Subject: Servo motor for our gantry loaders

Hello,

We build gantry loaders for machine tools. The vertical axis needs a new AC servo motor with a holding brake and a multi-turn encoder, because the arm must stay up when power fails and must know its place at restart. We will take 4,000 a year.

The motor must give 12 Nm at 2,000 r/min (nameplate 2.6 kW), 36 Nm peak, and run up to 4,000 r/min. Our 400 V drive supplies 9.5 A continuously and 30.6 A at peak, plus 24 V for the brake. With power off the brake must hold 12 Nm. Position must stay absolute over at least 3,000 turns. The belt pulley loads the shaft with 800 N radially, 24 mm in front of the mounting face, and 300 N axially. Bearings should last 20,000 hours at 2,000 r/min.

It bolts to our existing plate: 130 mm square flange, pilot 110 j6 and 3.5 mm high, four 9 mm holes on a 145 mm circle. The shaft is 24 k6 x 50 mm, with an 8 x 7 x 36 key and an M8 centre thread. Everything electrical goes through our one M23 cable, with four power and four signal contacts. There is 320 mm behind the mounting face and 190 mm of height, connector included. One fitter lifts the motor, so keep it under 15 kg. It works in coolant mist at up to 40 °C, so IP54.

Works cost should stay below 450 euros, with 250,000 euros for tools. We expect to ask for shorter and longer versions later, and those tools should serve them too.

The builder is an electric motor works that winds, machines and assembles. Its ovens stop at 150 °C, and assembly is by hand at benches.

Regards,
Purchasing and Design, Loader Division

---

## What the axis asks

At 12 Nm and 2,000 r/min the shaft gives 12 x 209 = 2.5 kW. The 2.6 kW nameplate needs 12.4 Nm, so I aim a little above 12.

The pulley load acts 24 mm before the face. With bearing centres 22 and 232 mm behind it, the front bearing carries 800 x 256 / 210 = 975 N and the rear one 175 N. At worst, the axial load adds to the bearing preload: 300 + 130 = 430 N.

## Fitting 12 Nm into 320 mm

| Choice | Taken | Rejected, and why |
|---|---|---|
| Motor | Permanent magnets, no gearbox | Induction: at about half the air-gap shear its stack grows from 80 to 160 mm, and the body from 283 to 363 mm. A 3:1 gear: its motor would turn at 12,000 r/min, and it adds backlash |
| Stator | Twelve teeth, wound singly | A whole ring: the slot mouth is 2.5 mm, too narrow for a winding nozzle round 1.32 mm wire |
| Body | Extruded aluminium between two castings | Cast in one length: 1° of draft over 202 mm costs 3.5 mm a side, and each motor length needs a die. Iron throughout: about 5.5 kg more, so over 15 kg |
| Brake | Between magnets and rear bearing | Behind the bearing: lining dust would share the encoder's chamber |
| Cable outlet | Angled receptacle | Straight: a 60 mm plug on a 130 mm body uses all 190 mm before the cable bends |

## Turning current into torque

Ten poles face twelve teeth. The stator bore is 72 mm and the rotor 70.6 mm over its band, which leaves a 0.7 mm gap. Rated torque needs an air-gap shear of 12 / (π x 0.072 x 0.08 x 0.036) = 18 kPa.

Each tooth carries 31 turns, and four coils in series make a phase. Current density is 9.5 / 1.37 = 6.9 A/mm². Cold copper loss is 3 x 9.5² x 0.36 = 97 W. I estimate 12.7 Nm at 9.5 A, 36 Nm at 30.6 A and 343 V at top speed, all to be tested.

Twenty magnets sit in two rows, 3° apart against cogging. At 4,000 r/min each 18 g magnet pulls outward with about 104 N. The 0.3 mm glass band then carries about 14 MPa.

## Keeping twelve loose teeth together

The segments join by tongue and groove inside a 115.9 mm bore, 0.10 mm under the stator's diameter. At 150 °C the housing grows 116 x 23.6e-6 x 130 = 0.36 mm, so it drops over the stator. In service at 90 °C, aluminium outgrows steel by 0.094 mm and nearly all the grip goes. I therefore bond the fit and key one segment with two 4 mm pins. If the pins alone held 36 Nm, each would carry 310 N.

Potting closes round the coil ends and carries their heat to the housing, whose grooves add surface without a fan.

## Shaft and bearings

The front bearing, a 6206, is fixed. Its equivalent load is about 0.56 x 975 + 1.83 x 430 = 1,330 N. Rated at 19.5 kN, it lasts (19.5 / 1.33)³ x 10⁶ / 120,000 = 26,000 hours. A 6205, rated at 14 kN, would last about 11,000, so it is out. The rear 6204 slides against a wave spring, so the shaft can grow with heat. An O-ring in its seat stops the outer ring creeping.

At the inner end of the output keyway, a 20 mm core sees 18 MPa in bending and 23 MPa in torsion, or 44 MPa combined. With a notch factor of 3 at the keyway's end that makes 132 MPa, against about 230 MPa that C45 endures in reversed bending, so the shaft holds. The key's flank carries about 40 MPa at peak torque.

## Holding the arm without power

Eight 90 N springs clamp a splined disc on two faces of 42 mm mean radius. Holding torque is 720 x 2 x 0.042 x µ: 24 Nm at µ = 0.4 and 18 Nm at 0.3. At the wear limit of 0.4 mm gap the springs give 690 N, so 12 Nm needs µ of at least 0.21.

Three ground spacers set the new gap to 0.2 to 0.24 mm. I estimate that the hot coil at 21.6 V pulls 800 N across 0.4 mm, against 690 N of spring. That margin is thin and must be tested. Spline and notch play let the braked shaft rock by about 0.33°.

## Materials and processes at 4,000 a year

| Piece | Material | Process | What it asks of the shape |
|---|---|---|---|
| Front shield | Aluminium A356 | Gravity die-cast, turned | Feeds the solid 12 mm flange; 1.5° draft |
| Ribbed housing | Aluminium 6063-T6 | Extruded, sawn, bored | One section; screw ports run through |
| Rear housing, cover | Aluminium A380 | Die-cast, machined | Even walls, cored holes |
| Stator and rotor sheets | M400-50A | Stamped, varnish-bonded | One outline each |
| End caps, retaining rings | PPS-GF40 | Injection moulded | Part at the stack face |
| Slot liners, phase separators | PPSU | Hot-formed; extruded | Constant sections |
| Connection board | FR4 | Etched, four layers | Joins coils and star point |
| Shaft, brake hub | Steel C45 | Turned; seats ground, spline hobbed | Diameters step down |
| Balance plates | Aluminium 6061-T6 | Turned | Recessed, so that the rim presses |
| Brake body | Mild steel S235 | Turned, milled | Groove and pockets open forward |
| Armature, brake plate | Mild steel S235 | Laser-cut, ground | Flat |
| Bearing retainer | Steel S355 | Laser-cut | Flat |
| Brake spacers | 11SMnPb30 | Turned, ground in sets | Plain tube |
| Friction disc | Bakelite | Press-moulded, faced, broached | Raised rubbing rim |
| Gasket; grommet | NBR; silicone | Die-cut; press-moulded | Grommet slit from the side |

The cost aim decides three of these. The extruded body needs no long casting die, the castings leave only fits, faces and holes to machine, and the flat brake parts need no press tool. Other motor lengths reuse the profile, castings and sheets.

Bearings, magnets, wave spring, brake coil, encoder, receptacle, plugs, O-rings and screws are bought. The brake springs are coiled from spring steel wire, and the labels are die-cut from PET film. The encoder counts 12 bits of turns, or 4,096. With 11 bits it would stop at 2,048.

## Eight contacts, one 16 mm way

Three phase leads run from a plug on the connection board, over a flat on the brake and through a grommet in the bearing wall. Their slack lies in the encoder's chamber, away from the turning hub and disc. Encoder supply and data share one screened twisted pair, which lies on the other side of the chamber. Its screen ends on metal at both ends. Earth has its own screw. The temperature sensor reports through the encoder.

## Building and opening it

1. Wind the teeth, join them, solder the board, lower the hot housing over them and pot.
2. Build the rotor with both bearings and the front shield.
3. Build the rear end with receptacle, harness and brake, and try the brake on the bench. The elbow swivels to uncover its screws.
4. Guide the rotor into the stator between centres, because the magnets pull it sideways. Draw the front spigot home.
5. Hold the rear end 110 mm off, plug the leads, open the brake with 24 V and push the rear end on.
6. Fit encoder and cover.

For service, the cover gives access to the encoder, and the brake comes off with the rear housing. Nothing in the motor then holds the arm, so a prop or locking pin on the loader must carry its full weight before the rear housing or the motor is unbolted. The service instructions must begin with that step, and the warning label, still blank in the model, must repeat it. The prop's place on the loader is still missed, and the model doesn't have it: before the motor's release, the Loader Division must settle where it engages, and size it for the arm with its gripper and heaviest workpiece.

## Check against the brief

| Target | Verdict |
|---|---|
| 12 Nm, 2.6 kW, 36 Nm, 4,000 r/min on the given drive | To be tested; the peak estimate has no reserve, and if it falls short the stack must grow into the 37 mm of length left |
| Brake holds 12 Nm | To be tested; met if µ stays above 0.21 when worn |
| 3,000 turns | Met, 4,096 |
| 800 N and 300 N, 20,000 h | Met for rolling fatigue, about 26,000 h; the grease's life at running temperature is still to be worked out |
| Flange, shaft, M23 cable | Nominal sizes met: 130 mm square, pilot 110 x 3.5 mm, four 9 mm holes on 145 mm; shaft 24 x 50 mm, key 8 x 7 x 36 mm, M8; four power and four signal contacts. The j6 and k6 limits aren't in the model yet and must be added; the Loader Division must say whether its drive reads a two-wire encoder |
| 320 mm behind the face | Met, 283 mm |
| 190 mm high | Met, 170 mm |
| 15 kg | Met by estimate, about 12.8 kg; that is 10 % over my own budget of 11.65 kg |
| 40 °C ambient | To be tested |
| IP54 | To be tested; joints are sealed, but the shaft has only a 1 mm radial gap before a bearing whose seals don't touch its inner ring |
| 150 °C ovens, bench assembly | Met for the shrink fit and the assembly; baking the sheets' varnish at 150 °C is to be tested, and the slot liners need a forming tool with its own heat |
| 450 euros, 250,000 euros of tools | Not shown; bought parts, materials, works hours and tools must be costed before release |
| Other lengths from the same tools | Met for profile, castings and sheets; shafts differ |

Weak spots still open: the sensor touches only U and V coils, so the drive's thermal model must guard W at stall. I have yet to learn from the Loader Division whether it does; if not, W needs a sensor too. The 60 mm seat for a shaft seal stays empty, which saves drag and leaves a remedy if the IP54 test fails; the C45 shaft is then induction-hardened to 55 HRC under the seal's lip, before grinding, as its 30 mm seat runs there at up to 6.3 m/s.

design.py (build123d, millimetres) builds the pieces and their assembly, and ends with product, the parts list, where each made piece names the folder of its shop programs. Its other words: bodies: what moves as one, the first standing still; joins: how the copies of a body hold; joints: a tree, each at 0 in the pose drawn; after: joints that move first; stops: copies that meet at the end of a range; springs: their two ends; cables: drawn only; order: each copy with the way it comes from, and how far; show: about six seconds of the product at work; stands: false if it is held, hung or bolted down; mounted: what a wall, door or bench holds; in_place: wound, tied or threaded where it sits; yearly: how many are made in a year; spec: the ratings, loads, sizes and flows of such a product; drives: what moves each axis; tolerances: datums, sizes and fits that matter, by piece. Part 1 of 3:

FILE: design.py
"""AC servo motor, 130 mm frame: 12 Nm at 2000 r/min, holding brake, multi-turn encoder, one cable.

Every piece is drawn with the shaft's axis as its Z, toward the output, and Y up. Levels named Z_... run from the mounting face.
"""
from functools import cache
from math import acos, atan2, cos, degrees, hypot, radians, sin, tan

from build123d import *


# ---------------------------------------------------------------- outside
FRAME, FLANGE_T, FLANGE_R = 130, 12, 10
HALF = FRAME / 2
ARM = 41.5  # half the width of a flat side
BARREL_R, SCOOP_R, EDGE_R = 63, 12, 1.5  # a corner recess shows the barrel in front, and is a plain scoop behind
PILOT_D, PILOT_ID, PILOT_H = 110, 104, 3.5
BOLT_CIRCLE, BOLT_HOLE = 145, 9
Z_HOUSING, Z_REAR, Z_COVER, Z_END = -26, -228, -271, -283
HOUSING_L = Z_HOUSING - Z_REAR
GROOVE_FIRST, GROOVE_PITCH, GROOVE_W = 7.5, 6, 2.6
GROOVE_DEPTHS = (1.4, 1.8, 4, 4.5, 3.2, 3.2)  # from the middle of a side outward; top and bottom lack the first two
LABELS = {"Rating plate": (42, 31, -126), "Warning label": (26, 26, -91)}  # length, width, level of the middle
LABEL_T = 0.2
STOCK = 0.5  # on pressure-cast and extruded faces that are machined
LEAD = 0.5  # lead-in chamfers
SPIGOT_GRIP, CORE_GRIP, PLATE_GRIP = 0.01, 0.05, 0.08  # grip of a spigot (H7/k6) and on the shaft's knurl, on the diameter

# ---------------------------------------------------------------- screws and seals
TIE_AT, TIE_BORE, TIE_SINK, TIE_L = (57, 35.5), 10, 5.5, 35  # M5, four round the axis
REAR_SCREW_AT, REAR_SCREW_L, REAR_PAD, REAR_SPOT = (32, 55.6), 20, 6, 9.5  # M5
COVER_SCREW_AT, COVER_SCREW_L, COVER_BORE, COVER_SINK = (58, 35), 16, 8, 4.5  # M4
TAP_DRILL, CLEAR = {3: 2.5, 4: 3.3, 5: 4.2, 8: 6.8}, {3: 3.4, 4: 4.5, 5: 5.5}
PITCH = {3: 0.5, 4: 0.7, 5: 0.8, 8: 1.25}
PORT_D, PORT_TAP = 3.5, 18  # a screw port as extruded, and its thread's depth
BONDED_SEAL, SAFETY_WASHER = (5.7, 9, 1), (4.3, 7, 0.5)  # bore, outside, thickness
FRONT_FIT, REAR_FIT, SPIGOT_L, SPIGOT_WALL = 115, 119, 7, 3.5
CORD, GLAND_DEPTH, GLAND_W, GLAND_AT = 1.5, 1.15, 2.1, 3.5  # O-rings squeezed by 23 %
GASKET_T, GASKET_GAP = 0.5, 0.4
DOWEL, DOWEL_IN, DOWEL_PLAY, PIN_GRIP = (3, 10), 6, 0.2, 0.02  # ISO 2338; pressed so far into one piece, and free in the other
DOWEL_OUT, DOWEL_AT = DOWEL[1] - DOWEL_IN, (38, 51.5)  # one in each end of the ribbed housing
DOWEL_DRILL, DOWEL_ROOM = (2.8, 1), (DOWEL[0] + DOWEL_PLAY, DOWEL_OUT + 0.5)  # the drill and how much deeper it goes than the reamer; the free hole and its depth

# ---------------------------------------------------------------- front shield
HUB_D, Z_HUB, Z_RIBS, Z_RECESS, RIBS, RIB_T = 74, -2, -3.5, -9, 8, 2.5
SEAL_D, Z_SEAL, SHAFT_HOLE = 60, -8.5, 32  # the seat for the optional shaft seal stays empty
Z_RELIEF, RELIEF_D, WEB_T = -11, 54, 4
FRONT_BEARING, Z_FRONT_BEARING = (30, 62, 16), -14  # 6206, clearance C3 for its k6 seat and the warm shaft
Z_RETAINER = Z_FRONT_BEARING - FRONT_BEARING[2]
Z_HUB_BACK = Z_RETAINER + 0.15  # the outer ring stands proud, so that the retainer clamps it
RETAINER_D, RETAINER_ID, RETAINER_T, RETAINER_TAP = 78, 55, 3, 9
RETAINER_R, RETAINER_ARM, RETAINER_SEAT, RETAINER_PLAY = 48, 18, 108.6, 0.4  # a driver of 24 mm passes the rotor to its screws
SHIELD_DRAFT, CORE_DRAFT = 1.5, 3
SHIELD_STOCK = 1

# ---------------------------------------------------------------- stator
TEETH, STATOR_D, BORE_D, STACK_L, Z_STACK = 12, 116, 72, 80, -56
LAM_T = 0.5  # the sheets of a segment are baked together by their varnish
SHRINK = 0.1  # the housing goes on at 150 deg C over a film of retaining compound; it closes the segments' joints, and earths the bare edge of every sheet
STATOR_PIN, PIN_REACH, PIN_LEVELS = (4, 8), 1, [level for _, _, level in LABELS.values()]  # ISO 2338, under the labels; they key the core
SHEETS = round(STACK_L / LAM_T)
Z_STACK_BACK = Z_STACK - STACK_L
TOOTH_W, SLOT_IN, SLOT_OUT, SHOE_ANGLE, SHOE_SLOPE, YOKE_SLOPE, SLOT_R = 10.5, 38.2, 51, 13, 30, 2, 0.5
TONGUE_AT, TONGUE_H, GRIP_W, GRIP_DEPTH = 55.5, 1.2, STATOR_PIN[0] + 0.1, PIN_REACH + 0.2
PEG_D, PEG_PLAY, PEG_L, CAP_PIN_AT, RING_PEG_AT = 2.5, 0.3, 4, 44.5, 54.7  # pegs only locate; winding and potting hold
CAP_HOLLOWS, CAP_HOLLOW, CAP_PIN = (41, 48), (3.4, 6.8, 3.7), (3.2, 1.5)  # the pin is flat, and takes little of the tooth's width
LINER_T, LINER_PROUD, LINER_TIP, LINER_GAP = 0.25, 3, 36.2, 0.15  # proud: beyond each end of the stack
SEPARATOR_T, SEPARATOR_PROUD, SEPARATOR_TIP, SEPARATOR_WING = 0.5, 6, 37.2, 3
COIL_IN, COIL_OUT, COIL_GAP, BRIDGE_R = 38.6, 50.4, 0.35, 2.5
BRIDGE_H = LINER_PROUD + BRIDGE_R  # the wire turns only beyond the liner's end
WIRE_D, TURNS, TAIL_AT = 1.32, 31, (48.8, 4.5)
CHEEK_IN, CHEEK_OUT = (36.3, 15, 11), (53.1, 20, 15)  # radius of the back, width and height of an end cap's cheeks
RING_ID, RING_D, RING_T = 106.6, 113.4, 2.5
BOARD_ID, BOARD_D, BOARD_T, TAIL_HOLE = 76, 113, 1.6, 1.6
Z_BOARD = Z_STACK_BACK - CHEEK_OUT[2] - BOARD_T
PROBE_D, PROBE_L, PROBE_R, PROBE_ANGLE = 3, 10, 49, 75  # its tip lies on the end turns of a U and a V coil
POT_ID, POT_FRONT, POT_BACK, POT_GAP = 72.2, 16.5, 19, 0.03
PHASE_SOCKET, PHASE_PLUG, PHASE_NOSE, PHASE_SOCKET_R, PHASE_PITCH, PHASE_PIN = (17, 7, 10), (14.4, 6, 5), (4.6, 7), 54, 5, 1.2
PAIR_SOCKET, PAIR_PLUG_L, PAIR_NOSE = (8, 12), 7, (5.5, 6)  # the round two-pole plugs of probe and brake
PHASE_D, PAIR_D, SIGNAL_D = 2.6, 2, 1.4  # leads over their insulation

# ---------------------------------------------------------------- rotor
SHAFT_D, SHAFT_L = 24, 50
KEY, KEY_AT, KEYWAY_DEPTH, KEY_ANGLE = (8, 7, 36), 24, 4, 55  # DIN 6885 A
END_TAP, END_DRILL, END_MOUTH, END_CONE = 19, 25, 8.4, 12.2  # DIN 332 DS M8
K6 = 0.01  # grip of a bearing's seat, on the diameter
COLLAR_D, CORE_SEAT_D, WAIST_D, HUB_SEAT_D, TAIL_D, Z_TAIL = 36, 32, 30, 26, 18, -244
FRONT_CLIP, HUB_CLIP = (28.6, 1.5, 37), (24.9, 1.2, 32)  # DIN 471: groove, thickness, outside
TAPER_D, TAPER_L, TAPER, TAIL_TAP, TAIL_DRILL = 8, 7.5, 1 / 3, 18, 22  # the encoder's 1:3 cone
POLES, ROTOR_D, MAGNET_T, MAGNET_W, MAGNET_EDGE, SKEW, BAND_T = 10, 70, 4, 18, 1.6, 3, 0.3
CORE_FLAT = ROTOR_D / 2 - MAGNET_T
CORE_HOLE_D, CORE_HOLE_R, RIDGE_H = 9, 23, 0.8
PLATE_T, PLATE_RECESS = 4, (59.5, 0.5)
REAR_BEARING = (20, 47, 14)  # 6204

# ---------------------------------------------------------------- rear housing and cover; levels from the joint face
REAR_L = Z_REAR - Z_COVER - GASKET_GAP
REAR_DRAFT, CHAMBER_DRAFT, REAR_WALL, COVER_WALL = 0.75, 1.5, 4, 3
REAR_INSET = round(REAR_L * tan(radians(REAR_DRAFT)), 2)
BRAKE_SEAT, BRAKE_PILOT_D, BRAKE_PILOT_H, FLOOR = 1, 56, 3, -3.5
BEARING_FACE, WAVE_H, WAVE_T, HUB_FLOOR_T, TAIL_HOLE_D = 3, 2.5, 0.5, 3, 22
SPRING_SEAT = BEARING_FACE - REAR_BEARING[2] - WAVE_H
Z_REAR_BEARING = Z_REAR + BEARING_FACE
TETHER_SEAT, TETHER_R, TETHER_T = -18, 31, 0.5
WINDOW, WINDOW_AT, WINDOW_R, WINDOW_DRAFT = (24, 20.2), 44.5, 4, 4.5  # the leads' way through the bearing wall
EARTH_AT, EARTH_SEAT, TERMINAL_T = (30, 30), -14, 0.8
LIP_H, LIP_T, LIP_W = 2.5, 3, 14
COVER_L = Z_COVER - Z_END
CREEP_RING_AT = BEARING_FACE - REAR_BEARING[2] / 2  # an O-ring in the seat keeps the sliding bearing from turning, and centres it when the seat is hot

# ---------------------------------------------------------------- brake
BRAKE_D, BRAKE_H, BRAKE_COIL = 108, 27, (70, 92, 21.5)
BRAKE_ID = REAR_BEARING[1] + 1.5  # body, armature and disc pass over the rear bearing
AIR_GAP, ARMATURE_D, ARMATURE_T = 0.2, 107, 5.6  # the gap is 0.2 to 0.24 when new, and may wear to 0.4
DISC_D, LINING_ID, DISC_T, DISC_STOCK, DISC_BOSS, BRAKE_PLATE_T = 92, 76, 5, 0.2, (63, 4), 3.6
Z_BRAKE = Z_REAR + BRAKE_SEAT
Z_POLES = Z_BRAKE + BRAKE_H
Z_DISC = Z_POLES + AIR_GAP + ARMATURE_T
Z_BRAKE_PLATE = Z_DISC + DISC_T
BRAKE_SCREW_R, SPACER_D, SPACER_BORE, SPACER_ANGLE, MOUNT_ANGLE, BRAKE_TAP = 50, 7, 4.3, 0, 30, 10
SPACER_L = AIR_GAP + ARMATURE_T + DISC_T
SPRINGS, SPRING_R, SPRING_D, SPRING_WIRE, SPRING_COILS, SPRING_FREE, SPRING_L, POCKET_D = 8, 29.6, 7, 1.2, 7, 21.3, 15.5, 7.5
SPLINE_MODULE, SPLINE_TEETH, SPLINE_L, SPLINE_LEAD, HUB_L, HUB_NECK_D, HUB_KEY = 1.5, 35, 10, 1.5, 20, 39, (8, 7, 18)
SPLINE_PLAY, NOTCH_PLAY, HUB_GRIP = 0.1, 0.1, 0.03  # the braked shaft rocks by 0.22 + 0.11 degrees
Z_BRAKE_HUB = Z_DISC + 0.8
BRAKE_FLAT, BRAKE_SOCKET_AT, BRAKE_DOWEL_ANGLE = 50.9, (0, sum(BRAKE_COIL[:2]) / 4), 210  # the stator's leads lie on the flat

# ---------------------------------------------------------------- encoder and connector
ENCODER_D, ENCODER_L, ENCODER_BOARD, ENCODER_SHAFT_L, ENCODER_SCREW_L = 38, 31, 18, 22, 40
Z_ENCODER = Z_REAR + TETHER_SEAT - TETHER_T
SOCKET, SOCKET_AT = (10, 6, 4.6), 13.5
Z_CONNECTOR, CONNECTOR_SEAT, CONNECTOR_AXIS = -252, HALF - 0.8, 26.3
FOOT_W, FOOT_H, FOOT_LUG, FOOT_SCREWS, NECK_H, WAY_D = 26, 7, 3.5, 19.8, 7.6, 16  # M23 angled receptacle, four M3 on 19.8
ELBOW_D, ELBOW_BACK, ELBOW_FRONT, MOUTH_D, MOUTH_ID, MOUTH = 27, -12, 18, 23, 19.5, 35.5
ELBOW_WAIST = 22  # swivelled 45 degrees either way, it leaves two of the foot's screws open to a straight driver
INSERT_BACK, INSERT_L, LID_SCREW_AT = 17, 7, 8
POWER_PINS = {"U": (5.2, -1), "V": (0, -5.5), "W": (-5.2, -1), "PE": (0, 0)}
SIGNAL_PINS = {"brake+": (4.8, 4), "data+": (1.6, 5.8), "data-": (-1.6, 5.8), "brake-": (-4.8, 4)}
CONTACT_TAIL = 2
DATA_PIN, DATA_D, DATA_CORE_D, DATA_POLES = SIGNAL_PINS["data+"], 3, 1, -2  # the screened twisted pair over its jacket, one core, and its place on the encoder's plug
SCREEN_T, SCREEN_SEAM, CRIMP_L, SHELL_L, SLEEVE_L, SLEEVE_BORE = 0.2, 0.3, 4, 4, 8, 3.2  # the hoods in which its screen ends, folded from strip
TAB_W, TAB_L, TAB_PRESS = 2.5, 5, 0.25  # their spring tabs, drawn so far into what they press on
PLUG_WINDOW, PLUG_PROUD, ELBOW_BORE = SOCKET[0] + 3, 2, MOUTH_ID - 1  # in the encoder's cap; the plug beyond its socket; behind the insert

UP = (Align.CENTER, Align.CENTER, Align.MIN)
DOWN = (Align.CENTER, Align.CENTER, Align.MAX)


# ================================================================ sketches and patterns
def polar(r, angle):
    return r * cos(radians(angle)), r * sin(radians(angle))


def circle_of(r, count, first=0):
    return [polar(r, first + 360 * k / count) for k in range(count)]


def four(at):
    """A place and its three quarter turns."""
    x, y = at
    return [(x, y), (-y, x), (-x, -y), (y, -x)]


def lean(depth, angle):
    return abs(depth) * tan(radians(angle))


def chamfered(points):
    """Corners (r, z); a third number breaks that corner."""
    out = []
    for k, (r, z, *size) in enumerate(points):
        for other in (points[k - 1], points[(k + 1) % len(points)]) if size else ():
            share = size[0] / hypot(other[0] - r, other[1] - z)
            out.append((r + (other[0] - r) * share, z + (other[1] - z) * share))
        out += [] if size else [(r, z)]
    return out


def section(points, rounded=False):
    """A half section to revolve about Z. A third number is a chamfer, or a radius if rounded."""
    with BuildSketch() as s:
        Polygon(*([p[:2] for p in points] if rounded else chamfered(points)), align=None)
        for r, z, radius in (p for p in points if rounded and len(p) == 3):
            fillet(s.vertices().sort_by_distance((r, z, 0))[0], radius)
    return Plane.XZ * s.sketch


def ring(inner_d, outer_d, z0, z1, edge=0):
    """The half section of a plain ring."""
    corner = (edge,) if edge else ()
    return section([(inner_d / 2, z0, *corner), (outer_d / 2, z0, *corner), (outer_d / 2, z1, *corner), (inner_d / 2, z1, *corner)])


def blind(d, depth, drill_d=None, drill_depth=None):
    """A hole from z = 0 downward that ends in the drill's point; with drill_d, a thread and its tap drill."""
    r, end = (drill_d or d) / 2, drill_depth or depth
    step = [(d / 2, -depth), (r, -depth)] if drill_d else []
    return revolve(section([(0, 0), (d / 2, 0), *step, (r, -end), (0, -end - r * tan(radians(20)))]), Axis.Z, mode=Mode.PRIVATE)


def tapped(size, depth):
    return blind(size, depth, TAP_DRILL[size], depth + 3 * PITCH[size])


def dowel_seat():
    return blind(DOWEL[0] - PIN_GRIP, DOWEL_IN, DOWEL_DRILL[0], DOWEL_IN + DOWEL_DRILL[1])


def barrel_outline():
    """Four flat sides, with the round barrel showing in the recessed corners."""
    with BuildSketch() as s:
        Rectangle(FRAME, 2 * ARM)
        Rectangle(2 * ARM, FRAME)
        Circle(BARREL_R)
        fillet([v for v in s.vertices() if hypot(v.X, v.Y) < HALF], 3)
        fillet([v for v in s.vertices() if hypot(v.X, v.Y) > HALF + 10], 1)
    return s.sketch


def scooped_outline(inset=0, edge=EDGE_R):
    """Four flat sides with scooped corners, moved inward by inset."""
    with BuildSketch() as s:
        Rectangle(FRAME - 2 * inset, 2 * (ARM - inset))
        Rectangle(2 * (ARM - inset), FRAME - 2 * inset)
        tips = [v for v in s.vertices() if max(abs(v.X), abs(v.Y)) > ARM]
        fillet(tips, edge)
        fillet([v for v in s.vertices() if max(abs(v.X), abs(v.Y)) < ARM + 0.01], SCOOP_R + inset)
    return s.sketch


def chamber_outline(inset, boss_r):
    """The room inside the rear housing or cover, less the four bosses of the cover screws."""
    boss_x, boss_y = (v - boss_r for v in COVER_SCREW_AT)
    with BuildSketch() as s:
        add(scooped_outline(inset, 3))
        with PolarLocations(0, 4), Locations((boss_x, boss_y)):
            RectangleRounded(30, 30, boss_r - 1, align=Align.MIN, mode=Mode.SUBTRACT)
        corners = four((HALF - inset, boss_y)) + four((boss_x, ARM - inset + 0.5))
        fillet([s.vertices().sort_by_distance((x, y, 0))[0] for x, y in corners], 2.5)
    return s.sketch


def pockets(inner_r, outer_r, count, rib, corner, bosses=(), boss_r=0):
    """The sectors between radial ribs."""
    with BuildSketch() as s:
        Circle(outer_r)
        Circle(inner_r, mode=Mode.SUBTRACT)
        with PolarLocations(outer_r / 2 + 1, count, 90):
            Rectangle(outer_r, rib, mode=Mode.SUBTRACT)
        if bosses:
            with Locations(*bosses):
                Circle(boss_r, mode=Mode.SUBTRACT)
        fillet(s.vertices(), corner)
    return s.sketch


def drafted(outline, level, depth, angle, end_r=0):
    """A prism that narrows as it leaves that level, up or down by depth, with a radius round its far end."""
    way = 1 if depth > 0 else -1
    with BuildPart() as p:
        extrude(Pos(0, 0, level) * outline, abs(depth), dir=(0, 0, way))
        draft(p.faces().filter_by(lambda f: abs(f.normal_at().Z) < 0.5), Plane((0, 0, level), z_dir=(0, 0, way)), angle)
        if end_r:
            fillet(p.faces().sort_by(Axis.Z)[-1 if way > 0 else 0].edges(), end_r)
    return p.part


def spline_outline(tip_r, root_r, play=0):
    """Involute teeth of 20 degrees; play widens them."""
    pitch_r = SPLINE_MODULE * SPLINE_TEETH / 2
    base_r = pitch_r * cos(radians(20))
    involute = lambda r: degrees(tan(a := acos(min(base_r / r, 1))) - a)
    half = lambda r: 90 / SPLINE_TEETH + involute(pitch_r) - involute(r) + degrees(play / 2 / pitch_r)
    with BuildSketch() as s:
        with BuildLine():
            for k in range(SPLINE_TEETH):
                a, step = 360 * k / SPLINE_TEETH, 360 / SPLINE_TEETH
                for side in (-1, 1):
                    ThreePointArc(*(polar(r, a + side * half(r)) for r in (root_r, pitch_r, tip_r)))
                ThreePointArc(*(polar(tip_r, a + side * half(tip_r)) for side in (-1, 0, 1)))
                ThreePointArc(polar(root_r, a + half(root_r)), polar(root_r, a + step / 2), polar(root_r, a + step - half(root_r)))
        make_face()
    return s.sketch


# ================================================================ front shield
MOUNT_HOLES = circle_of(BOLT_CIRCLE / 2, 4, 45)
RETAINER_ARMS = (90, 210, 330, 270)  # three screws and a dowel
*RETAINER_SCREWS, RETAINER_DOWEL = [polar(RETAINER_R, a) for a in RETAINER_ARMS]
Z_SPIGOT = Z_HOUSING - SPIGOT_L
# Turned faces, as (r, z) in the order in which they are cut.
SHIELD_FACE = [(95, 0), (PILOT_D / 2, 0), (PILOT_D / 2, PILOT_H, LEAD), (PILOT_ID / 2 - 2, PILOT_H)]
SHIELD_SEAL_SEAT = [(SEAL_D / 2 + 1.5, Z_HUB + 0.5), (SEAL_D / 2, Z_HUB - 1), (SEAL_D / 2, Z_SEAL), (SHAFT_HOLE / 2, Z_SEAL, 1), (SHAFT_HOLE / 2, Z_RELIEF - 1)]
SHIELD_JOINT = [(80, Z_HOUSING), ((FRONT_FIT + SPIGOT_GRIP) / 2, Z_HOUSING), ((FRONT_FIT + SPIGOT_GRIP) / 2, Z_SPIGOT, LEAD), (FRONT_FIT / 2 - 6, Z_SPIGOT)]
SHIELD_SEAT_R = (FRONT_BEARING[1] - K6) / 2
SHIELD_BEARING_SEAT = [(RETAINER_SEAT / 2 + 2 * LEAD, Z_SPIGOT - LEAD), (RETAINER_SEAT / 2, Z_SPIGOT + LEAD), (RETAINER_SEAT / 2, Z_HUB_BACK), (SHIELD_SEAT_R, Z_HUB_BACK, LEAD),
                       (SHIELD_SEAT_R, Z_FRONT_BEARING), (RELIEF_D / 2 - 1, Z_FRONT_BEARING)]


def behind(path, z):
    """What a cut along that path takes away, up to the level z."""
    return section([*path, (path[-1][0], z), (path[0][0], z)])


@cache
def shield_casting():
    """The front shield as it leaves the gravity die, which parts at the back of the flange."""
    stock = SHIELD_STOCK
    back, hub_back, spigot_end = Z_HOUSING - stock, Z_HUB_BACK - stock, Z_SPIGOT - stock
    wall_r = RETAINER_SEAT / 2 - stock - 0.5
    with BuildPart() as p:
        with BuildSketch(Plane.XY.offset(-FLANGE_T)):
            RectangleRounded(FRAME, FRAME, FLANGE_R)
        extrude(amount=FLANGE_T + stock, taper=SHIELD_DRAFT)
        add(drafted(barrel_outline(), -FLANGE_T, back + FLANGE_T, SHIELD_DRAFT))
        pilot_r, spigot_r, top = PILOT_D / 2 + stock, FRONT_FIT / 2 + stock, PILOT_H + stock
        revolve(section([(0, top), (pilot_r, top), (pilot_r + 0.2, stock), (spigot_r + 0.3, back), (spigot_r, spigot_end), (0, spigot_end)]), Axis.Z)
        # front: the recess, its hub and eight ribs
        recess_r = PILOT_ID / 2 - lean(top - Z_RIBS, 4)
        revolve(section([(0, top), (PILOT_ID / 2, top), (recess_r, Z_RIBS, 0.8), (HUB_D / 2, Z_RIBS, 0.5), (HUB_D / 2 - 0.15, Z_HUB, 0.7), (0, Z_HUB)], True), Axis.Z, mode=Mode.SUBTRACT)
        sectors = pockets(HUB_D / 2 + 0.5, recess_r - 0.8, RIBS, RIB_T, 2).faces()
        add([drafted(face, Z_RIBS, Z_RECESS - Z_RIBS, 4.5, 1.2) for face in sectors], mode=Mode.SUBTRACT)
        # back: six pockets round the bearing hub
        revolve(section([(0, spigot_end), (wall_r + 0.5, spigot_end), (wall_r + 0.15, hub_back), (0, hub_back)]), Axis.Z, mode=Mode.SUBTRACT)
        sectors = pockets(FRONT_BEARING[1] / 2 + 4.5, wall_r, 6, 3, 2.5, [polar(RETAINER_R + 2, a) for a in RETAINER_ARMS], 6.5).faces()
        add([drafted(face, hub_back, Z_RECESS - WEB_T - hub_back, 2.5, 1.5) for face in sectors], mode=Mode.SUBTRACT)
        # the cored bearing seat and mounting holes; the middle stays solid under the feeder
        seat_r, shoulder = FRONT_BEARING[1] / 2 - stock, Z_FRONT_BEARING - stock
        revolve(section([(0, Z_RELIEF), (RELIEF_D / 2 - 0.2, Z_RELIEF, 1.5), (RELIEF_D / 2, shoulder), (seat_r - 0.55, shoulder, 1.5), (seat_r, hub_back), (0, hub_back)], True), Axis.Z, mode=Mode.SUBTRACT)
        with Locations(*[(x, y, -FLANGE_T) for x, y in MOUNT_HOLES]):
            Cone(BOLT_HOLE / 2 - stock - 0.5, BOLT_HOLE / 2 - stock, FLANGE_T + stock, align=UP, mode=Mode.SUBTRACT)
    return p.part


def make_front_shield():
    with BuildPart() as p:
        add(shield_casting())
        for path, z in ((SHIELD_FACE, 10), (SHIELD_JOINT, -40), (SHIELD_BEARING_SEAT, -40)):
            revolve(behind(path, z), Axis.Z, mode=Mode.SUBTRACT)
        revolve(section([(0, SHIELD_SEAL_SEAT[0][1]), *SHIELD_SEAL_SEAT, (0, SHIELD_SEAL_SEAT[-1][1])]), Axis.Z, mode=Mode.SUBTRACT)
        revolve(ring(FRONT_FIT - 2 * GLAND_DEPTH, FRONT_FIT + 2, Z_HOUSING - GLAND_AT - GLAND_W / 2, Z_HOUSING - GLAND_AT + GLAND_W / 2), Axis.Z, mode=Mode.SUBTRACT)
        with Locations(*MOUNT_HOLES):
            Hole(BOLT_HOLE / 2, FLANGE_T)
        with Locations(*four(TIE_AT)):
            CounterBoreHole(CLEAR[5] / 2, TIE_BORE / 2, TIE_SINK, -Z_HOUSING)
        with Locations(*[Location((x, y, Z_HUB_BACK), (180, 0, 0)) for x, y in RETAINER_SCREWS]):
            add(tapped(4, RETAINER_TAP), mode=Mode.SUBTRACT)
        for xy, z, hole in ((RETAINER_DOWEL, Z_HUB_BACK, dowel_seat()), (DOWEL_AT, Z_HOUSING, blind(*DOWEL_ROOM))):
            with Locations(Location((*xy, z), (180, 0, 0))):
                add(hole, mode=Mode.SUBTRACT)
    return p.part


def make_bearing_retainer():
    """The tips of its arms centre it in the shield's spigot."""
    with BuildPart() as p:
        with BuildSketch() as s:
            Circle(RETAINER_D / 2)
            with Locations(*[Rot(0, 0, a) for a in RETAINER_ARMS]):
                Rectangle(RETAINER_SEAT, RETAINER_ARM, align=(Align.MIN, Align.CENTER))
            Circle((RETAINER_SEAT - RETAINER_PLAY) / 2, mode=Mode.INTERSECT)
            fillet(s.vertices(), 3)
            Circle(RETAINER_ID / 2, mode=Mode.SUBTRACT)
            with Locations(*RETAINER_SCREWS):
                Circle(CLEAR[4] / 2, mode=Mode.SUBTRACT)
            with Locations(RETAINER_DOWEL):
                Circle((DOWEL[0] + RETAINER_PLAY) / 2, mode=Mode.SUBTRACT)
        extrude(amount=RETAINER_T)
    return p.part


# ================================================================ ribbed housing; z = 0 is its front end
STATOR_SHOULDER, STATOR_SEAT_END = Z_STACK - Z_HOUSING, Z_STACK_BACK - Z_HOUSING - 2
HOUSING_BORE = [(REAR_FIT / 2 + 1, -HOUSING_L), (REAR_FIT / 2, -HOUSING_L + 1), (REAR_FIT / 2, STATOR_SEAT_END - 4), ((STATOR_D - SHRINK) / 2, STATOR_SEAT_END),
                ((STATOR_D - SHRINK) / 2, STATOR_SHOULDER), (FRONT_FIT / 2, STATOR_SHOULDER), (FRONT_FIT / 2, -1.5), (FRONT_FIT / 2 + 0.6, 0)]


def housing_profile():
    """The section as extruded: grooved sides, the bore with its stock, and eight screw ports."""
    with BuildSketch() as s:
        add(barrel_outline())
        for k, depth in enumerate(GROOVE_DEPTHS):
            across = GROOVE_FIRST + k * GROOVE_PITCH
            with PolarLocations(0, 4 if k > 1 else 2), Locations((HALF, across), (HALF, -across)):
                RectangleRounded(2 * depth, GROOVE_W, 1, mode=Mode.SUBTRACT)
        Circle(FRONT_FIT / 2 - STOCK, mode=Mode.SUBTRACT)
        with Locations(*four(TIE_AT), *four(REAR_SCREW_AT)):
            Circle(PORT_D / 2, mode=Mode.SUBTRACT)
    return s.sketch


def make_ribbed_housing():
    with BuildPart() as p:
        extrude(housing_profile(), HOUSING_L, dir=(0, 0, -1))
        revolve(section([(0, -HOUSING_L), *HOUSING_BORE, (0, 0)]), Axis.Z, mode=Mode.SUBTRACT)
        with Locations(*four(TIE_AT), *[Location((x, y, -HOUSING_L), (180, 0, 0)) for x, y in four(REAR_SCREW_AT)]):
            add(tapped(5, PORT_TAP), mode=Mode.SUBTRACT)
        with Locations(DOWEL_AT, Location((*DOWEL_AT, -HOUSING_L), (180, 0, 0))):
            add(dowel_seat(), mode=Mode.SUBTRACT)
        with Locations(*[Plane((0, HALF, level - Z_HOUSING), z_dir=(0, 1, 0)) for level in PIN_LEVELS]):
            Hole((STATOR_PIN[0] - PIN_GRIP) / 2, STATOR_PIN[1])
    return p.part


def label(name):
    with BuildPart() as p:
        with BuildSketch():
            RectangleRounded(*LABELS[name][:2], 1.5)
        extrude(amount=LABEL_T)
    return p.part


def make_rating_plate():
    return label("Rating plate")


def make_warning_label():
    return label("Warning label")


# ================================================================ rear housing; z = 0 is its joint face
BRAKE_MOUNTS, BRAKE_DOWEL = circle_of(BRAKE_SCREW_R, 3, MOUNT_ANGLE), polar(BRAKE_SCREW_R, BRAKE_DOWEL_ANGLE)
TETHER_SCREWS = circle_of(TETHER_R, 2)
CONNECTOR_AT = Z_CONNECTOR - Z_REAR
FOOT_HOLES = four((FOOT_SCREWS / 2, FOOT_SCREWS / 2))
COVER_TAP, EARTH_TAP, TETHER_TAP, FOOT_TAP = 10, 8.5, 7, 5.5
FOOT_RIB_W, FOOT_RIB_AT = 7.6, WINDOW_AT + WINDOW[1] / 2  # the ribs in which the connector's screws end blind
WAY_DEPTH = CONNECTOR_SEAT - FOOT_RIB_AT + 1
BRAKE_PILOT_R, REAR_SPIGOT_R, REAR_SEAT_R = (BRAKE_PILOT_D - 0.1) / 2, (REAR_FIT + SPIGOT_GRIP) / 2, (REAR_BEARING[1] + 0.02) / 2
PILOT_TOP = BRAKE_SEAT + BRAKE_PILOT_H
REAR_JOINT = [(80, 0), (REAR_SPIGOT_R, 0), (REAR_SPIGOT_R, SPIGOT_L, LEAD), (REAR_FIT / 2 - 5, SPIGOT_L)]
REAR_BRAKE_SEAT = [(BRAKE_D / 2 + 0.5, BRAKE_SEAT + 1), (BRAKE_D / 2 + 0.5, BRAKE_SEAT), (BRAKE_PILOT_R, BRAKE_SEAT), (BRAKE_PILOT_R, PILOT_TOP, LEAD),
                   (REAR_SEAT_R, PILOT_TOP, LEAD), (REAR_SEAT_R, SPRING_SEAT), (TAIL_HOLE_D / 2 - 1, SPRING_SEAT)]
REAR_MOUTH = [(80, -REAR_L), (REAR_FIT / 2, -REAR_L, LEAD), (REAR_FIT / 2, -REAR_L + LIP_H + 0.5), (REAR_FIT / 2 - 2, -REAR_L + LIP_H + 0.5)]


def window_outline(grow=0):
    with BuildSketch() as s:
        with Locations((0, WINDOW_AT)):
            RectangleRounded(WINDOW[0] + 2 * grow, WINDOW[1] + 2 * grow, WINDOW_R + grow)
    return s.sketch


@cache
def rear_casting():
    """The rear housing as it leaves the die, which parts at the joint face. Its inside is"""
    mouth, hub_end = -REAR_L - STOCK, SPRING_SEAT - HUB_FLOOR_T
    with BuildPart() as p:
        add(drafted(scooped_outline(), STOCK, mouth - STOCK, REAR_DRAFT))
        add(drafted(chamber_outline(REAR_INSET + REAR_WALL, 4.5), mouth, FLOOR - mouth, CHAMBER_DRAFT, 1), mode=Mode.SUBTRACT)
        # spigot, brake seat and bearing hub
        spigot_r, top, seat, pilot_r = REAR_FIT / 2 + STOCK, SPIGOT_L + STOCK, BRAKE_SEAT + STOCK, BRAKE_PILOT_D / 2 + STOCK
        inner_r = REAR_FIT / 2 - SPIGOT_WALL
        revolve(section([(0, PILOT_TOP + STOCK), (pilot_r - 0.15, PILOT_TOP + STOCK), (pilot_r + 0.1, seat, 0.8), (inner_r - 0.4, seat, 1), (inner_r, top), (spigot_r - 0.2, top), (spigot_r + 0.1, STOCK),
                         (pilot_r + 3, FLOOR), (pilot_r - 0.3, FLOOR, 1.5), (pilot_r - 0.9, hub_end, 1.5), (0, hub_end)], True), Axis.Z)
        # ribs, bosses for tether and earth, seats for the screws, and two ribs under the connector
        with BuildSketch(mode=Mode.PRIVATE) as rib:
            with Locations((pilot_r - 3, 0)):
                Rectangle(HALF - pilot_r, 3, align=(Align.MIN, Align.CENTER))
        add([drafted(Rot(0, 0, angle) * rib.sketch, FLOOR + 0.5, -5.5, 4) for angle in (0, 45, 135, 180, 225, 315)])
        with Locations(*[(x, y, FLOOR) for x, y in TETHER_SCREWS]):
            Cone(3.6, 4.3, FLOOR - TETHER_SEAT + STOCK, align=DOWN)
        with Locations((*EARTH_AT, FLOOR)):
            Cone(4.2, 4.8, FLOOR - EARTH_SEAT + STOCK, align=DOWN)
        with Locations(*[(x, y, FLOOR + 0.5) for x, y in four(REAR_SCREW_AT)]):
            Cone(6.2, 6.5, FLOOR + 0.5 + REAR_PAD + STOCK, align=DOWN)
        with Locations((*DOWEL_AT, FLOOR + 0.5)):
            Cone(2.7, 3, FLOOR + 0.5 + DOWEL_OUT + 3.5, align=DOWN)
        with BuildSketch(mode=Mode.PRIVATE) as foot_ribs:
            with Locations(*[(side * FOOT_SCREWS / 2, FOOT_RIB_AT) for side in (-1, 1)]):
                RectangleRounded(FOOT_RIB_W, HALF - 1.5 - FOOT_RIB_AT, 2, align=(Align.CENTER, Align.MIN))
        add([drafted(face, FLOOR + 0.5, CONNECTOR_AT - FOOT_W / 2 - 1 - FLOOR - 0.5, CHAMBER_DRAFT) for face in foot_ribs.faces()])
        # cored bore, window and holes
        seat_r = REAR_BEARING[1] / 2 - 0.25
        revolve(section([(0, top), (seat_r + 0.1, top), (seat_r - 0.7, SPRING_SEAT + STOCK, 0.8), (TAIL_HOLE_D / 2, SPRING_SEAT + STOCK), (TAIL_HOLE_D / 2 - 0.3, hub_end), (0, hub_end)], True), Axis.Z, mode=Mode.SUBTRACT)
        add(drafted(window_outline(lean(top - seat, WINDOW_DRAFT)), top, FLOOR - top, WINDOW_DRAFT), mode=Mode.SUBTRACT)
        with Locations(*[(x, y, STOCK) for x, y in four(COVER_SCREW_AT)]):
            add(drafted(Face(Wire.make_circle(3.4)), 0, -(REAR_L - COVER_TAP - 4), 2, 1.5), mode=Mode.SUBTRACT)
        with Locations(*[(x, y, mouth) for x, y in four(COVER_SCREW_AT)], (*EARTH_AT, EARTH_SEAT - STOCK)):
            Cone(1.5, 1.1, 9, align=UP, mode=Mode.SUBTRACT)
    return p.part


def make_rear_housing():
    with BuildPart() as p:
        add(rear_casting())
        for path, z in ((REAR_JOINT, 10), (REAR_BRAKE_SEAT, 10), (REAR_MOUTH, -50)):
            revolve(behind(path, z), Axis.Z, mode=Mode.SUBTRACT)
        revolve(ring(REAR_FIT - 2 * GLAND_DEPTH, REAR_FIT + 2, GLAND_AT - GLAND_W / 2, GLAND_AT + GLAND_W / 2), Axis.Z, mode=Mode.SUBTRACT)
        revolve(ring(REAR_BEARING[1] - 2, REAR_BEARING[1] + 2 * GLAND_DEPTH, CREEP_RING_AT - GLAND_W / 2, CREEP_RING_AT + GLAND_W / 2), Axis.Z, mode=Mode.SUBTRACT)
        with Locations(DOWEL_AT):
            add(blind(*DOWEL_ROOM), mode=Mode.SUBTRACT)
        for places, d, z in ((four(REAR_SCREW_AT), CLEAR[5], -REAR_PAD), (BRAKE_MOUNTS, CLEAR[4], FLOOR), ([BRAKE_DOWEL], DOWEL_ROOM[0], FLOOR)):
            with Locations(*[(x, y, z) for x, y in places]):
                Cylinder(d / 2, BRAKE_SEAT - z, align=UP, mode=Mode.SUBTRACT)
        with Locations(*[(x, y, -REAR_PAD) for x, y in four(REAR_SCREW_AT)]):
            Cylinder(REAR_SPOT / 2, REAR_L, align=DOWN, mode=Mode.SUBTRACT)
        for places, z in ((TETHER_SCREWS, TETHER_SEAT), ([EARTH_AT], EARTH_SEAT)):
            with Locations(*[(x, y, z) for x, y in places]):
                Cylinder(5, 2 * STOCK, align=DOWN, mode=Mode.SUBTRACT)
        for places, z, size, depth in ((four(COVER_SCREW_AT), -REAR_L, 4, COVER_TAP), (TETHER_SCREWS, TETHER_SEAT, 3, TETHER_TAP), ([EARTH_AT], EARTH_SEAT, 4, EARTH_TAP)):
            with Locations(*[Location((x, y, z), (180, 0, 0)) for x, y in places]):
                add(tapped(size, depth), mode=Mode.SUBTRACT)
        # the connector's seat, its way and four M3
        seat = Plane((0, CONNECTOR_SEAT, CONNECTOR_AT), x_dir=(1, 0, 0), z_dir=(0, 1, 0))
        with BuildSketch(seat):
            RectangleRounded(FOOT_W + 1, FOOT_W + 1, 3.5)
        extrude(amount=1, mode=Mode.SUBTRACT)
        with Locations(seat):
            Hole(WAY_D / 2, WAY_DEPTH)
            with Locations(*FOOT_HOLES):
                add(tapped(3, FOOT_TAP), mode=Mode.SUBTRACT)
    return p.part


OVER_BRAKE, BUNDLE = BRAKE_FLAT + PHASE_D / 2 + 0.2, 0.7  # the leads lie on the brake body, closer together than their contacts
PROBE_LEAD_AT, Z_GROMMET, THROAT_W = (7.4, OVER_BRAKE - 0.4), BRAKE_SEAT - 0.1, 1.2
GROMMET_LEADS = [*(((BUNDLE * POWER_PINS[phase][0], OVER_BRAKE), PHASE_D) for phase in "UVW"), (PROBE_LEAD_AT, PAIR_D)]


def make_lead_grommet():
    """Takes the leads from the side once their plugs are through the window, wedges in its taper, and is shut in by the brake body."""
    with BuildPart() as p:
        add(drafted(window_outline(0.05), Z_GROMMET, FLOOR - Z_GROMMET, WINDOW_DRAFT))
        with BuildSketch(Plane.XY.offset(Z_GROMMET)):
            for xy, d in GROMMET_LEADS:
                with Locations(xy):
                    Circle(d / 2)
                    Rectangle(THROAT_W, 2 * PHASE_D, align=(Align.CENTER, Align.MIN))
            with Locations(BRAKE_SOCKET_AT):
                Circle(0.97 * PAIR_SOCKET[0] / 2)
        extrude(amount=FLOOR - Z_GROMMET, mode=Mode.SUBTRACT)
    return p.part


# ================================================================ rear cover; z = 0 lies on the gasket
COVER_LIP_R = REAR_FIT / 2 - 0.05
COVER_FACE = [(80, 0), (COVER_LIP_R, 0), (COVER_LIP_R, LIP_H, LEAD), (COVER_LIP_R - LIP_T - 2, LIP_H)]


@cache
def cover_casting():
    """The cover as it leaves the die, which parts at the rim."""
    floor = -COVER_L + COVER_WALL
    with BuildPart() as p:
        add(drafted(scooped_outline(0.2, 2), STOCK, -COVER_L - STOCK, SHIELD_DRAFT, 1.2))
        add(drafted(chamber_outline(REAR_WALL, 5.5), STOCK, floor - STOCK, CORE_DRAFT, 1), mode=Mode.SUBTRACT)
        # four lips that centre it
        with BuildSketch(Plane.XY.offset(floor - 0.5)):
            with PolarLocations(COVER_LIP_R - LIP_T - 0.7, 4, 45):
                RectangleRounded(LIP_T + 3.8, LIP_W, 1.5, align=(Align.MIN, Align.CENTER))
        extrude(amount=LIP_H + STOCK - floor + 0.5, taper=CORE_DRAFT)
        with Locations(*[(x, y, -COVER_L) for x, y in four(COVER_SCREW_AT)]):
            Cone(COVER_BORE / 2 + 0.15, COVER_BORE / 2 - 0.2, COVER_SINK, align=UP, mode=Mode.SUBTRACT)
        with Locations(*[(x, y, STOCK) for x, y in four(COVER_SCREW_AT)]):
            Cone(CLEAR[4] / 2, CLEAR[4] / 2 + 0.5, COVER_L + STOCK - COVER_SINK, align=DOWN, mode=Mode.SUBTRACT)
    return p.part


def make_rear_cover():
    with BuildPart() as p:
        add(cover_casting())
        revolve(behind(COVER_FACE, 10), Axis.Z, mode=Mode.SUBTRACT)
    return p.part


def gasket_outline():
    with BuildSketch() as s:
        add(scooped_outline(REAR_INSET))
        add(chamber_outline(REAR_INSET + REAR_WALL, 5.5), mode=Mode.SUBTRACT)
        Circle(REAR_FIT / 2 + 0.2, mode=Mode.SUBTRACT)
        with Locations(*four(COVER_SCREW_AT)):
            Circle(CLEAR[4] / 2, mode=Mode.SUBTRACT)
    return s.sketch


def make_cover_gasket():
    with BuildPart() as p:
        extrude(gasket_outline(), GASKET_T, dir=(0, 0, 1))
    return p.part


# ================================================================ stator; a tooth points along X, and its origin is on the motor's axis
SECTOR = 180 / TEETH
FLANK = TOOTH_W / 2
TOOTH_ANGLES = [2 * SECTOR * (k + 1) for k in range(TEETH)]
SHOE_TIP = polar(BORE_D / 2, SHOE_ANGLE)


def on_shoe(rise):
    return SLOT_IN - lean(rise, SHOE_SLOPE), FLANK + rise


def on_yoke(gap=0):
    """Where the slot's floor comes within gap of the slot's middle."""
    rise = (lean(SLOT_OUT, SECTOR) - FLANK - gap) / (1 - lean(lean(1, YOKE_SLOPE), SECTOR))
    return SLOT_OUT + lean(rise, YOKE_SLOPE), FLANK + rise


def on_joint(side, r, off=0):
    """A place on the joint to the next segment on that side; off is counted anticlockwise."""
    return polar(hypot(r, off), side * SECTOR + degrees(atan2(off, r)))


def segment_outline():
    """One tooth with its shoe and its share of the yoke: a V tongue on one side, and its groove on the other."""
    slot_side = [SHOE_TIP, on_shoe(SHOE_TIP[1] + 0.3 - FLANK), (SLOT_IN, FLANK), (SLOT_OUT, FLANK), on_yoke()]
    joint = [(TONGUE_AT - TONGUE_H, 0), (TONGUE_AT, TONGUE_H), (TONGUE_AT + TONGUE_H, 0), (STATOR_D / 2, 0)]
    with BuildSketch() as s:
        with BuildLine():
            for side in (-1, 1):
                Polyline(*((x, side * y) for x, y in slot_side), *(on_joint(side, *place) for place in joint))
            for r, angle in ((BORE_D / 2, SHOE_ANGLE), (STATOR_D / 2, SECTOR)):
                ThreePointArc(polar(r, -angle), (r, 0), polar(r, angle))
        make_face()
        corners = [*((x, side * FLANK) for x in (SLOT_IN, SLOT_OUT) for side in (-1, 1)), *(on_joint(side, *joint[1]) for side in (-1, 1))]
        fillet([s.vertices().sort_by_distance((x, y, 0))[0] for x, y in corners], SLOT_R)
    return s.sketch


def make_stator_lamination():
    """A sheet of one of the twelve segments, which are wound singly."""
    with BuildPart() as p:
        with BuildSketch():
            add(segment_outline())
            with Locations((STATOR_D / 2, 0)):
                RectangleRounded(2 * GRIP_DEPTH, GRIP_W, 0.2, mode=Mode.SUBTRACT)  # the winder holds a segment here, and the housing's pins key it
            with Locations((RING_PEG_AT, 0)):
                Circle(PEG_D / 2, mode=Mode.SUBTRACT)
            with Locations((CAP_PIN_AT, 0)):
                Rectangle(*(size + PEG_PLAY for size in CAP_PIN), mode=Mode.SUBTRACT)
        extrude(amount=LAM_T)
    return p.part


SHOE_LEG = (SLOT_IN - LINER_TIP) / tan(radians(SHOE_SLOPE))


def make_slot_liner():
    """Lines the shoe, the +Y flank and the yoke to the slot's middle, and laps both end caps; z = 0 is the middle of the stack."""
    with BuildPart() as p:
        with BuildSketch():
            with BuildLine():
                FilletPolyline(on_shoe(SHOE_LEG + 1), (SLOT_IN, FLANK), (SLOT_OUT, FLANK), on_yoke(LINER_GAP), radius=SLOT_R)
                offset(amount=LINER_T, side=Side.LEFT)
            make_face()
        extrude(amount=STACK_L / 2 + LINER_PROUD, both=True)
        split(bisect_by=Plane.YZ.offset(LINER_TIP))
    return p.part


def separator_outline():
    """The web stands between two coils, along X; the wings lap the liners, and cover the yoke's joint between them."""
    sweep, web = SECTOR + YOKE_SLOPE, SEPARATOR_T / 2
    back = hypot(*on_yoke()) - (LINER_T + 0.02) / cos(radians(sweep))
    front = back - SEPARATOR_T / cos(radians(sweep))
    half = [(back - lean(SEPARATOR_WING, sweep), SEPARATOR_WING), (front - lean(SEPARATOR_WING, sweep), SEPARATOR_WING), (front - lean(web, sweep), web), (SEPARATOR_TIP, web)]
    with BuildSketch() as s:
        Polygon((back, 0), *half, *((x, -y) for x, y in half[::-1]), align=None)
        fillet(s.vertices(), 0.2)
    return s.sketch


def make_phase_separator():
    with BuildPart() as p:
        extrude(separator_outline(), STACK_L / 2 + SEPARATOR_PROUD, both=True)
    return p.part

def cheek_outlines():
    """The walls between which the wire is laid, with their heights. They are flush with shoe and yoke, and back the liners' ends."""
    for (back_r, width, height), x, slope in ((CHEEK_IN, SLOT_IN, -SHOE_SLOPE), (CHEEK_OUT, SLOT_OUT, YOKE_SLOPE)):
        tip, back = x + (width / 2 - FLANK) * tan(radians(slope)), (back_r**2 - width**2 / 4) ** 0.5
        with BuildSketch() as s:
            with BuildLine():
                Polyline((back, -width / 2), (tip, -width / 2), (x, -FLANK), (x, FLANK), (tip, width / 2), (back, width / 2))
                ThreePointArc((back, width / 2), (back_r, 0), (back, -width / 2))
            make_face()
        yield s.sketch, height


def bridge():
    """As wide as the tooth; the wire turns over it."""
    with BuildPart() as p:
        with BuildSketch(Plane.YZ.offset(SLOT_IN - 0.5)) as s:
            Rectangle(TOOTH_W, BRIDGE_H, align=(Align.CENTER, Align.MIN))
            fillet(s.vertices().group_by(Axis.Y)[-1], BRIDGE_R)
        extrude(amount=SLOT_OUT - SLOT_IN + 1)
    return p.part


def make_end_cap():
    """z = 0 lies on the end of the stack."""
    cheeks = [drafted(outline, 0, height, 0.6) for outline, height in cheek_outlines()]
    with BuildPart() as p:
        add([bridge(), *cheeks])
        with BuildSketch(Plane.XY.offset(CHEEK_OUT[2])):  # notches for the wire's ends
            with Locations(*[(SLOT_OUT + 1, side * TAIL_AT[1]) for side in (-1, 1)]):
                Rectangle(4, WIRE_D + 0.6)
        extrude(amount=-3, taper=3, mode=Mode.SUBTRACT)
        with BuildSketch():  # cored for an even wall
            with Locations(*[(x, 0) for x in CAP_HOLLOWS]):
                RectangleRounded(*CAP_HOLLOW[:2], 1)
        extrude(amount=CAP_HOLLOW[2], taper=2, mode=Mode.SUBTRACT)
        with BuildSketch():
            with Locations((CAP_PIN_AT, 0)):
                RectangleRounded(*CAP_PIN, 0.4)
        extrude(amount=-PEG_L, taper=1)
        chamfer(p.faces().sort_by(Axis.Z)[0].edges(), 0.3)
    return p.part


def peg():
    r = (PEG_D - PEG_PLAY) / 2
    return revolve(section([(0, 0), (r, 0), (r, -PEG_L, 0.4), (0, -PEG_L)]), Axis.Z, mode=Mode.PRIVATE)


def make_retaining_ring():
    with BuildPart() as p:
        revolve(section([(RING_ID / 2, 0), (RING_D / 2, 0), (RING_D / 2 - 0.1, RING_T, 0.5), (RING_ID / 2 + 0.1, RING_T, 0.5)], True), Axis.Z)
        with PolarLocations(RING_PEG_AT, TEETH):
            add(peg())
    return p.part


def turn_outline(x, build):
    """One layer of turns, so far out from the bobbin."""
    with BuildSketch() as s:
        RectangleRounded(TOOTH_W + 2 * (LINER_T + build), STACK_L + 2 * (BRIDGE_H + build), BRIDGE_R + build)
    return Plane.YZ.offset(x) * s.sketch


def coil_build(x):
    return lean(x, SECTOR) - COIL_GAP - FLANK - LINER_T


@cache
def coil_envelope():
    """The outside of a coil with its two tails; z = 0 is the middle of the stack."""
    layers = [turn_outline(x, coil_build(x)) for x in (COIL_IN, COIL_OUT)]
    with BuildPart() as p:
        loft(layers, ruled=True)
        with Locations(*[(TAIL_AT[0], side * TAIL_AT[1], -STACK_L / 2 - BRIDGE_H - 2) for side in (-1, 1)]):
            Cylinder(WIRE_D / 2, CHEEK_OUT[2] + BOARD_T + 1 - BRIDGE_H - 2, align=DOWN)
    return p.part


def make_coil():
    bobbin = turn_outline(COIL_IN, 0)
    with BuildPart() as p:
        add(coil_envelope())
        extrude(bobbin, COIL_OUT - COIL_IN, mode=Mode.SUBTRACT)
    return p.part


def tail_place(tooth, side):
    return polar(hypot(*TAIL_AT), TOOTH_ANGLES[tooth] + side * degrees(atan2(TAIL_AT[1], TAIL_AT[0])))


PHASE_SOCKET_ANGLE = TOOTH_ANGLES[2] + degrees(atan2(TAIL_AT[1], TAIL_AT[0]))  # beside the first tail of phase V, in line with the brake's flat
PHASE_ANGLES = {phase: PHASE_SOCKET_ANGLE + degrees(atan2((k - 1) * PHASE_PITCH, PHASE_SOCKET_R)) for k, phase in enumerate("UVW")}
PHASE_PADS = {phase: polar(PHASE_SOCKET_R / cos(radians(a - PHASE_SOCKET_ANGLE)), a) for phase, a in PHASE_ANGLES.items()}
PHASE_SOCKET_AT, PROBE_AT = PHASE_PADS["V"], polar(PROBE_R, PROBE_ANGLE)


def make_connection_board():
    with BuildPart() as p:
        with BuildSketch():
            Circle(BOARD_D / 2)
            Circle(BOARD_ID / 2, mode=Mode.SUBTRACT)
            with Locations(*[tail_place(k, side) for k in range(TEETH) for side in (-1, 1)], *PHASE_PADS.values()):
                Circle(TAIL_HOLE / 2, mode=Mode.SUBTRACT)
            with Locations(PROBE_AT):
                Circle(PROBE_D / 2 + 0.1, mode=Mode.SUBTRACT)
        extrude(amount=BOARD_T)
    return p.part


def make_temperature_probe():
    with BuildPart() as p:
        Cylinder(PROBE_D / 2, PROBE_L, align=UP)
        fillet(p.edges().sort_by(Axis.Z)[-1], PROBE_D / 2 - 0.1)
    return p.part


def make_potting():
    """The resin that is poured in the housing, round both coil ends, and closes the slots' mouths; z = 0 is the middle of the stack."""
    end, middle = STACK_L / 2, Z_STACK - STACK_L / 2
    board, cheeks, separator = Z_BOARD - middle, list(cheek_outlines()), make_phase_separator()
    with BuildPart() as cap:
        add(bridge())
        for outline, height in cheeks:
            extrude(outline, height, dir=(0, 0, 1))
    with BuildPart() as p:
        revolve(ring(POT_ID, FRONT_FIT - 2 * POT_GAP, end, end + POT_FRONT), Axis.Z)
        (wide_r, wide_z), (seat_r, seat_z) = [(r - POT_GAP, z + Z_HOUSING - middle) for r, z in HOUSING_BORE[2:4]]
        revolve(section([(POT_ID / 2, -end), (seat_r, -end), (seat_r, seat_z), (wide_r, wide_z), (wide_r, -end - POT_BACK), (POT_ID / 2, -end - POT_BACK)]), Axis.Z)
        with PolarLocations(POT_ID / 2 + 0.5, TEETH, SECTOR):
            Box(0.8, 2.4, STACK_L)
        with BuildSketch():  # what the liners enclose
            with PolarLocations(0, TEETH):
                lined = [on_shoe(SHOE_LEG + 0.6), (SLOT_IN, FLANK), (SLOT_OUT, FLANK), on_yoke()]
                Polygon(*lined, *(polar(hypot(x, y), 2 * SECTOR - degrees(atan2(y, x))) for x, y in lined[-2::-1]), align=None)
        extrude(amount=end + LINER_PROUD, both=True, mode=Mode.SUBTRACT)
        with PolarLocations(0, TEETH, SECTOR):
            add(separator, mode=Mode.SUBTRACT)
        with PolarLocations(0, TEETH):
            add(coil_envelope(), mode=Mode.SUBTRACT)
            with Locations((0, 0, end), Location((0, 0, -end), (180, 0, 0))):
                add(cap.part, mode=Mode.SUBTRACT)
        for inner_d, outer_d, z0, z1 in ((RING_ID, RING_D, end, end + RING_T), (RING_ID, RING_D, -end - RING_T, -end), (BOARD_ID, BOARD_D, board, board + BOARD_T)):
            revolve(ring(inner_d, outer_d, z0, z1), Axis.Z, mode=Mode.SUBTRACT)
        with Locations(Location((*PHASE_SOCKET_AT, board), PHASE_SOCKET_ANGLE + 90)):
            Box(*PHASE_SOCKET, align=DOWN, mode=Mode.SUBTRACT)
        with Locations((*PROBE_AT, board)):
            add(make_temperature_probe(), mode=Mode.SUBTRACT)
            Cylinder(PAIR_SOCKET[0] / 2 + POT_GAP, PAIR_SOCKET[1], align=DOWN, mode=Mode.SUBTRACT)
    return p.part


# ================================================================ rotor; its keys lie along X
Z_COLLAR, Z_CORE_END, Z_HUB_SHOULDER = Z_STACK + PLATE_T, Z_STACK_BACK - PLATE_T - 1, Z_BRAKE_HUB + HUB_L
FRONT_SEAT_D, REAR_SEAT_D = FRONT_BEARING[0] + K6, REAR_BEARING[0] + K6
Z_REAR_SEAT_END = Z_REAR_BEARING - REAR_BEARING[2] - 1
SHAFT_FRONT = [(0, SHAFT_L), ((SHAFT_D + K6) / 2, SHAFT_L, 1), ((SHAFT_D + K6) / 2, 0), (FRONT_SEAT_D / 2, 0, 1), (FRONT_SEAT_D / 2, Z_RETAINER), (COLLAR_D / 2, Z_RETAINER, LEAD), (COLLAR_D / 2, Z_COLLAR + 5)]
SHAFT_REAR = [(0, Z_TAIL), (TAIL_D / 2, Z_TAIL, LEAD), (TAIL_D / 2, Z_REAR_SEAT_END), (REAR_SEAT_D / 2, Z_REAR_SEAT_END, LEAD), (REAR_SEAT_D / 2, Z_REAR_BEARING),
              (HUB_SEAT_D / 2, Z_REAR_BEARING, LEAD), (HUB_SEAT_D / 2, Z_HUB_SHOULDER), (WAIST_D / 2, Z_HUB_SHOULDER, LEAD), (WAIST_D / 2, Z_CORE_END - 4),
              (CORE_SEAT_D / 2, Z_CORE_END), (CORE_SEAT_D / 2, Z_COLLAR), (COLLAR_D / 2, Z_COLLAR, 0.3), (COLLAR_D / 2, Z_COLLAR + 5)]
CLIP_GROOVES = [(FRONT_CLIP[0], FRONT_SEAT_D, Z_FRONT_BEARING, Z_FRONT_BEARING + FRONT_CLIP[1] + 0.1), (HUB_CLIP[0], HUB_SEAT_D, Z_BRAKE_HUB - HUB_CLIP[1] - 0.1, Z_BRAKE_HUB)]
KEYWAYS = [(KEY, SHAFT_D, KEY_AT), (HUB_KEY, HUB_SEAT_D, Z_BRAKE_HUB + HUB_L / 2)]
END_CONE_L = (END_CONE - END_MOUTH) / 2 / tan(radians(30))
TAPER_END_R = (TAPER_D - TAPER * TAPER_L) / 2


def make_shaft():
    with BuildPart() as p:
        revolve(section([*SHAFT_FRONT, *SHAFT_REAR[-2::-1]]), Axis.Z)
        for root_d, seat_d, z0, z1 in CLIP_GROOVES:
            revolve(ring(root_d, seat_d + 1, z0, z1), Axis.Z, mode=Mode.SUBTRACT)
        for (width, _, length), d, z in KEYWAYS:
            with BuildSketch(Plane.YZ.offset(d / 2 - KEYWAY_DEPTH)):
                with Locations((0, z)):
                    SlotOverall(length, width, rotation=90)
            extrude(amount=KEYWAY_DEPTH + 1, mode=Mode.SUBTRACT)
        with Locations((0, 0, SHAFT_L)):
            add([blind(8, END_TAP, TAP_DRILL[8], END_DRILL), blind(END_MOUTH, 6)], mode=Mode.SUBTRACT)
            Cone(END_MOUTH / 2, END_CONE / 2, END_CONE_L, align=DOWN, mode=Mode.SUBTRACT)
        with Locations(Location((0, 0, Z_TAIL), (180, 0, 0))):
            add([blind(4, TAIL_TAP, TAP_DRILL[4], TAIL_DRILL), blind(5, TAPER_L + 1)], mode=Mode.SUBTRACT)
            Cone(TAPER_END_R, TAPER_D / 2, TAPER_L, align=DOWN, mode=Mode.SUBTRACT)
    return p.part


def parallel_key(width, height, length):
    with BuildPart() as p:
        with BuildSketch(Plane.YZ):
            SlotOverall(length + 0.01, width + 0.01, rotation=90)
        extrude(amount=height)
        chamfer(p.edges().group_by(Axis.X)[0] + p.edges().group_by(Axis.X)[-1], 0.3)
    return p.part
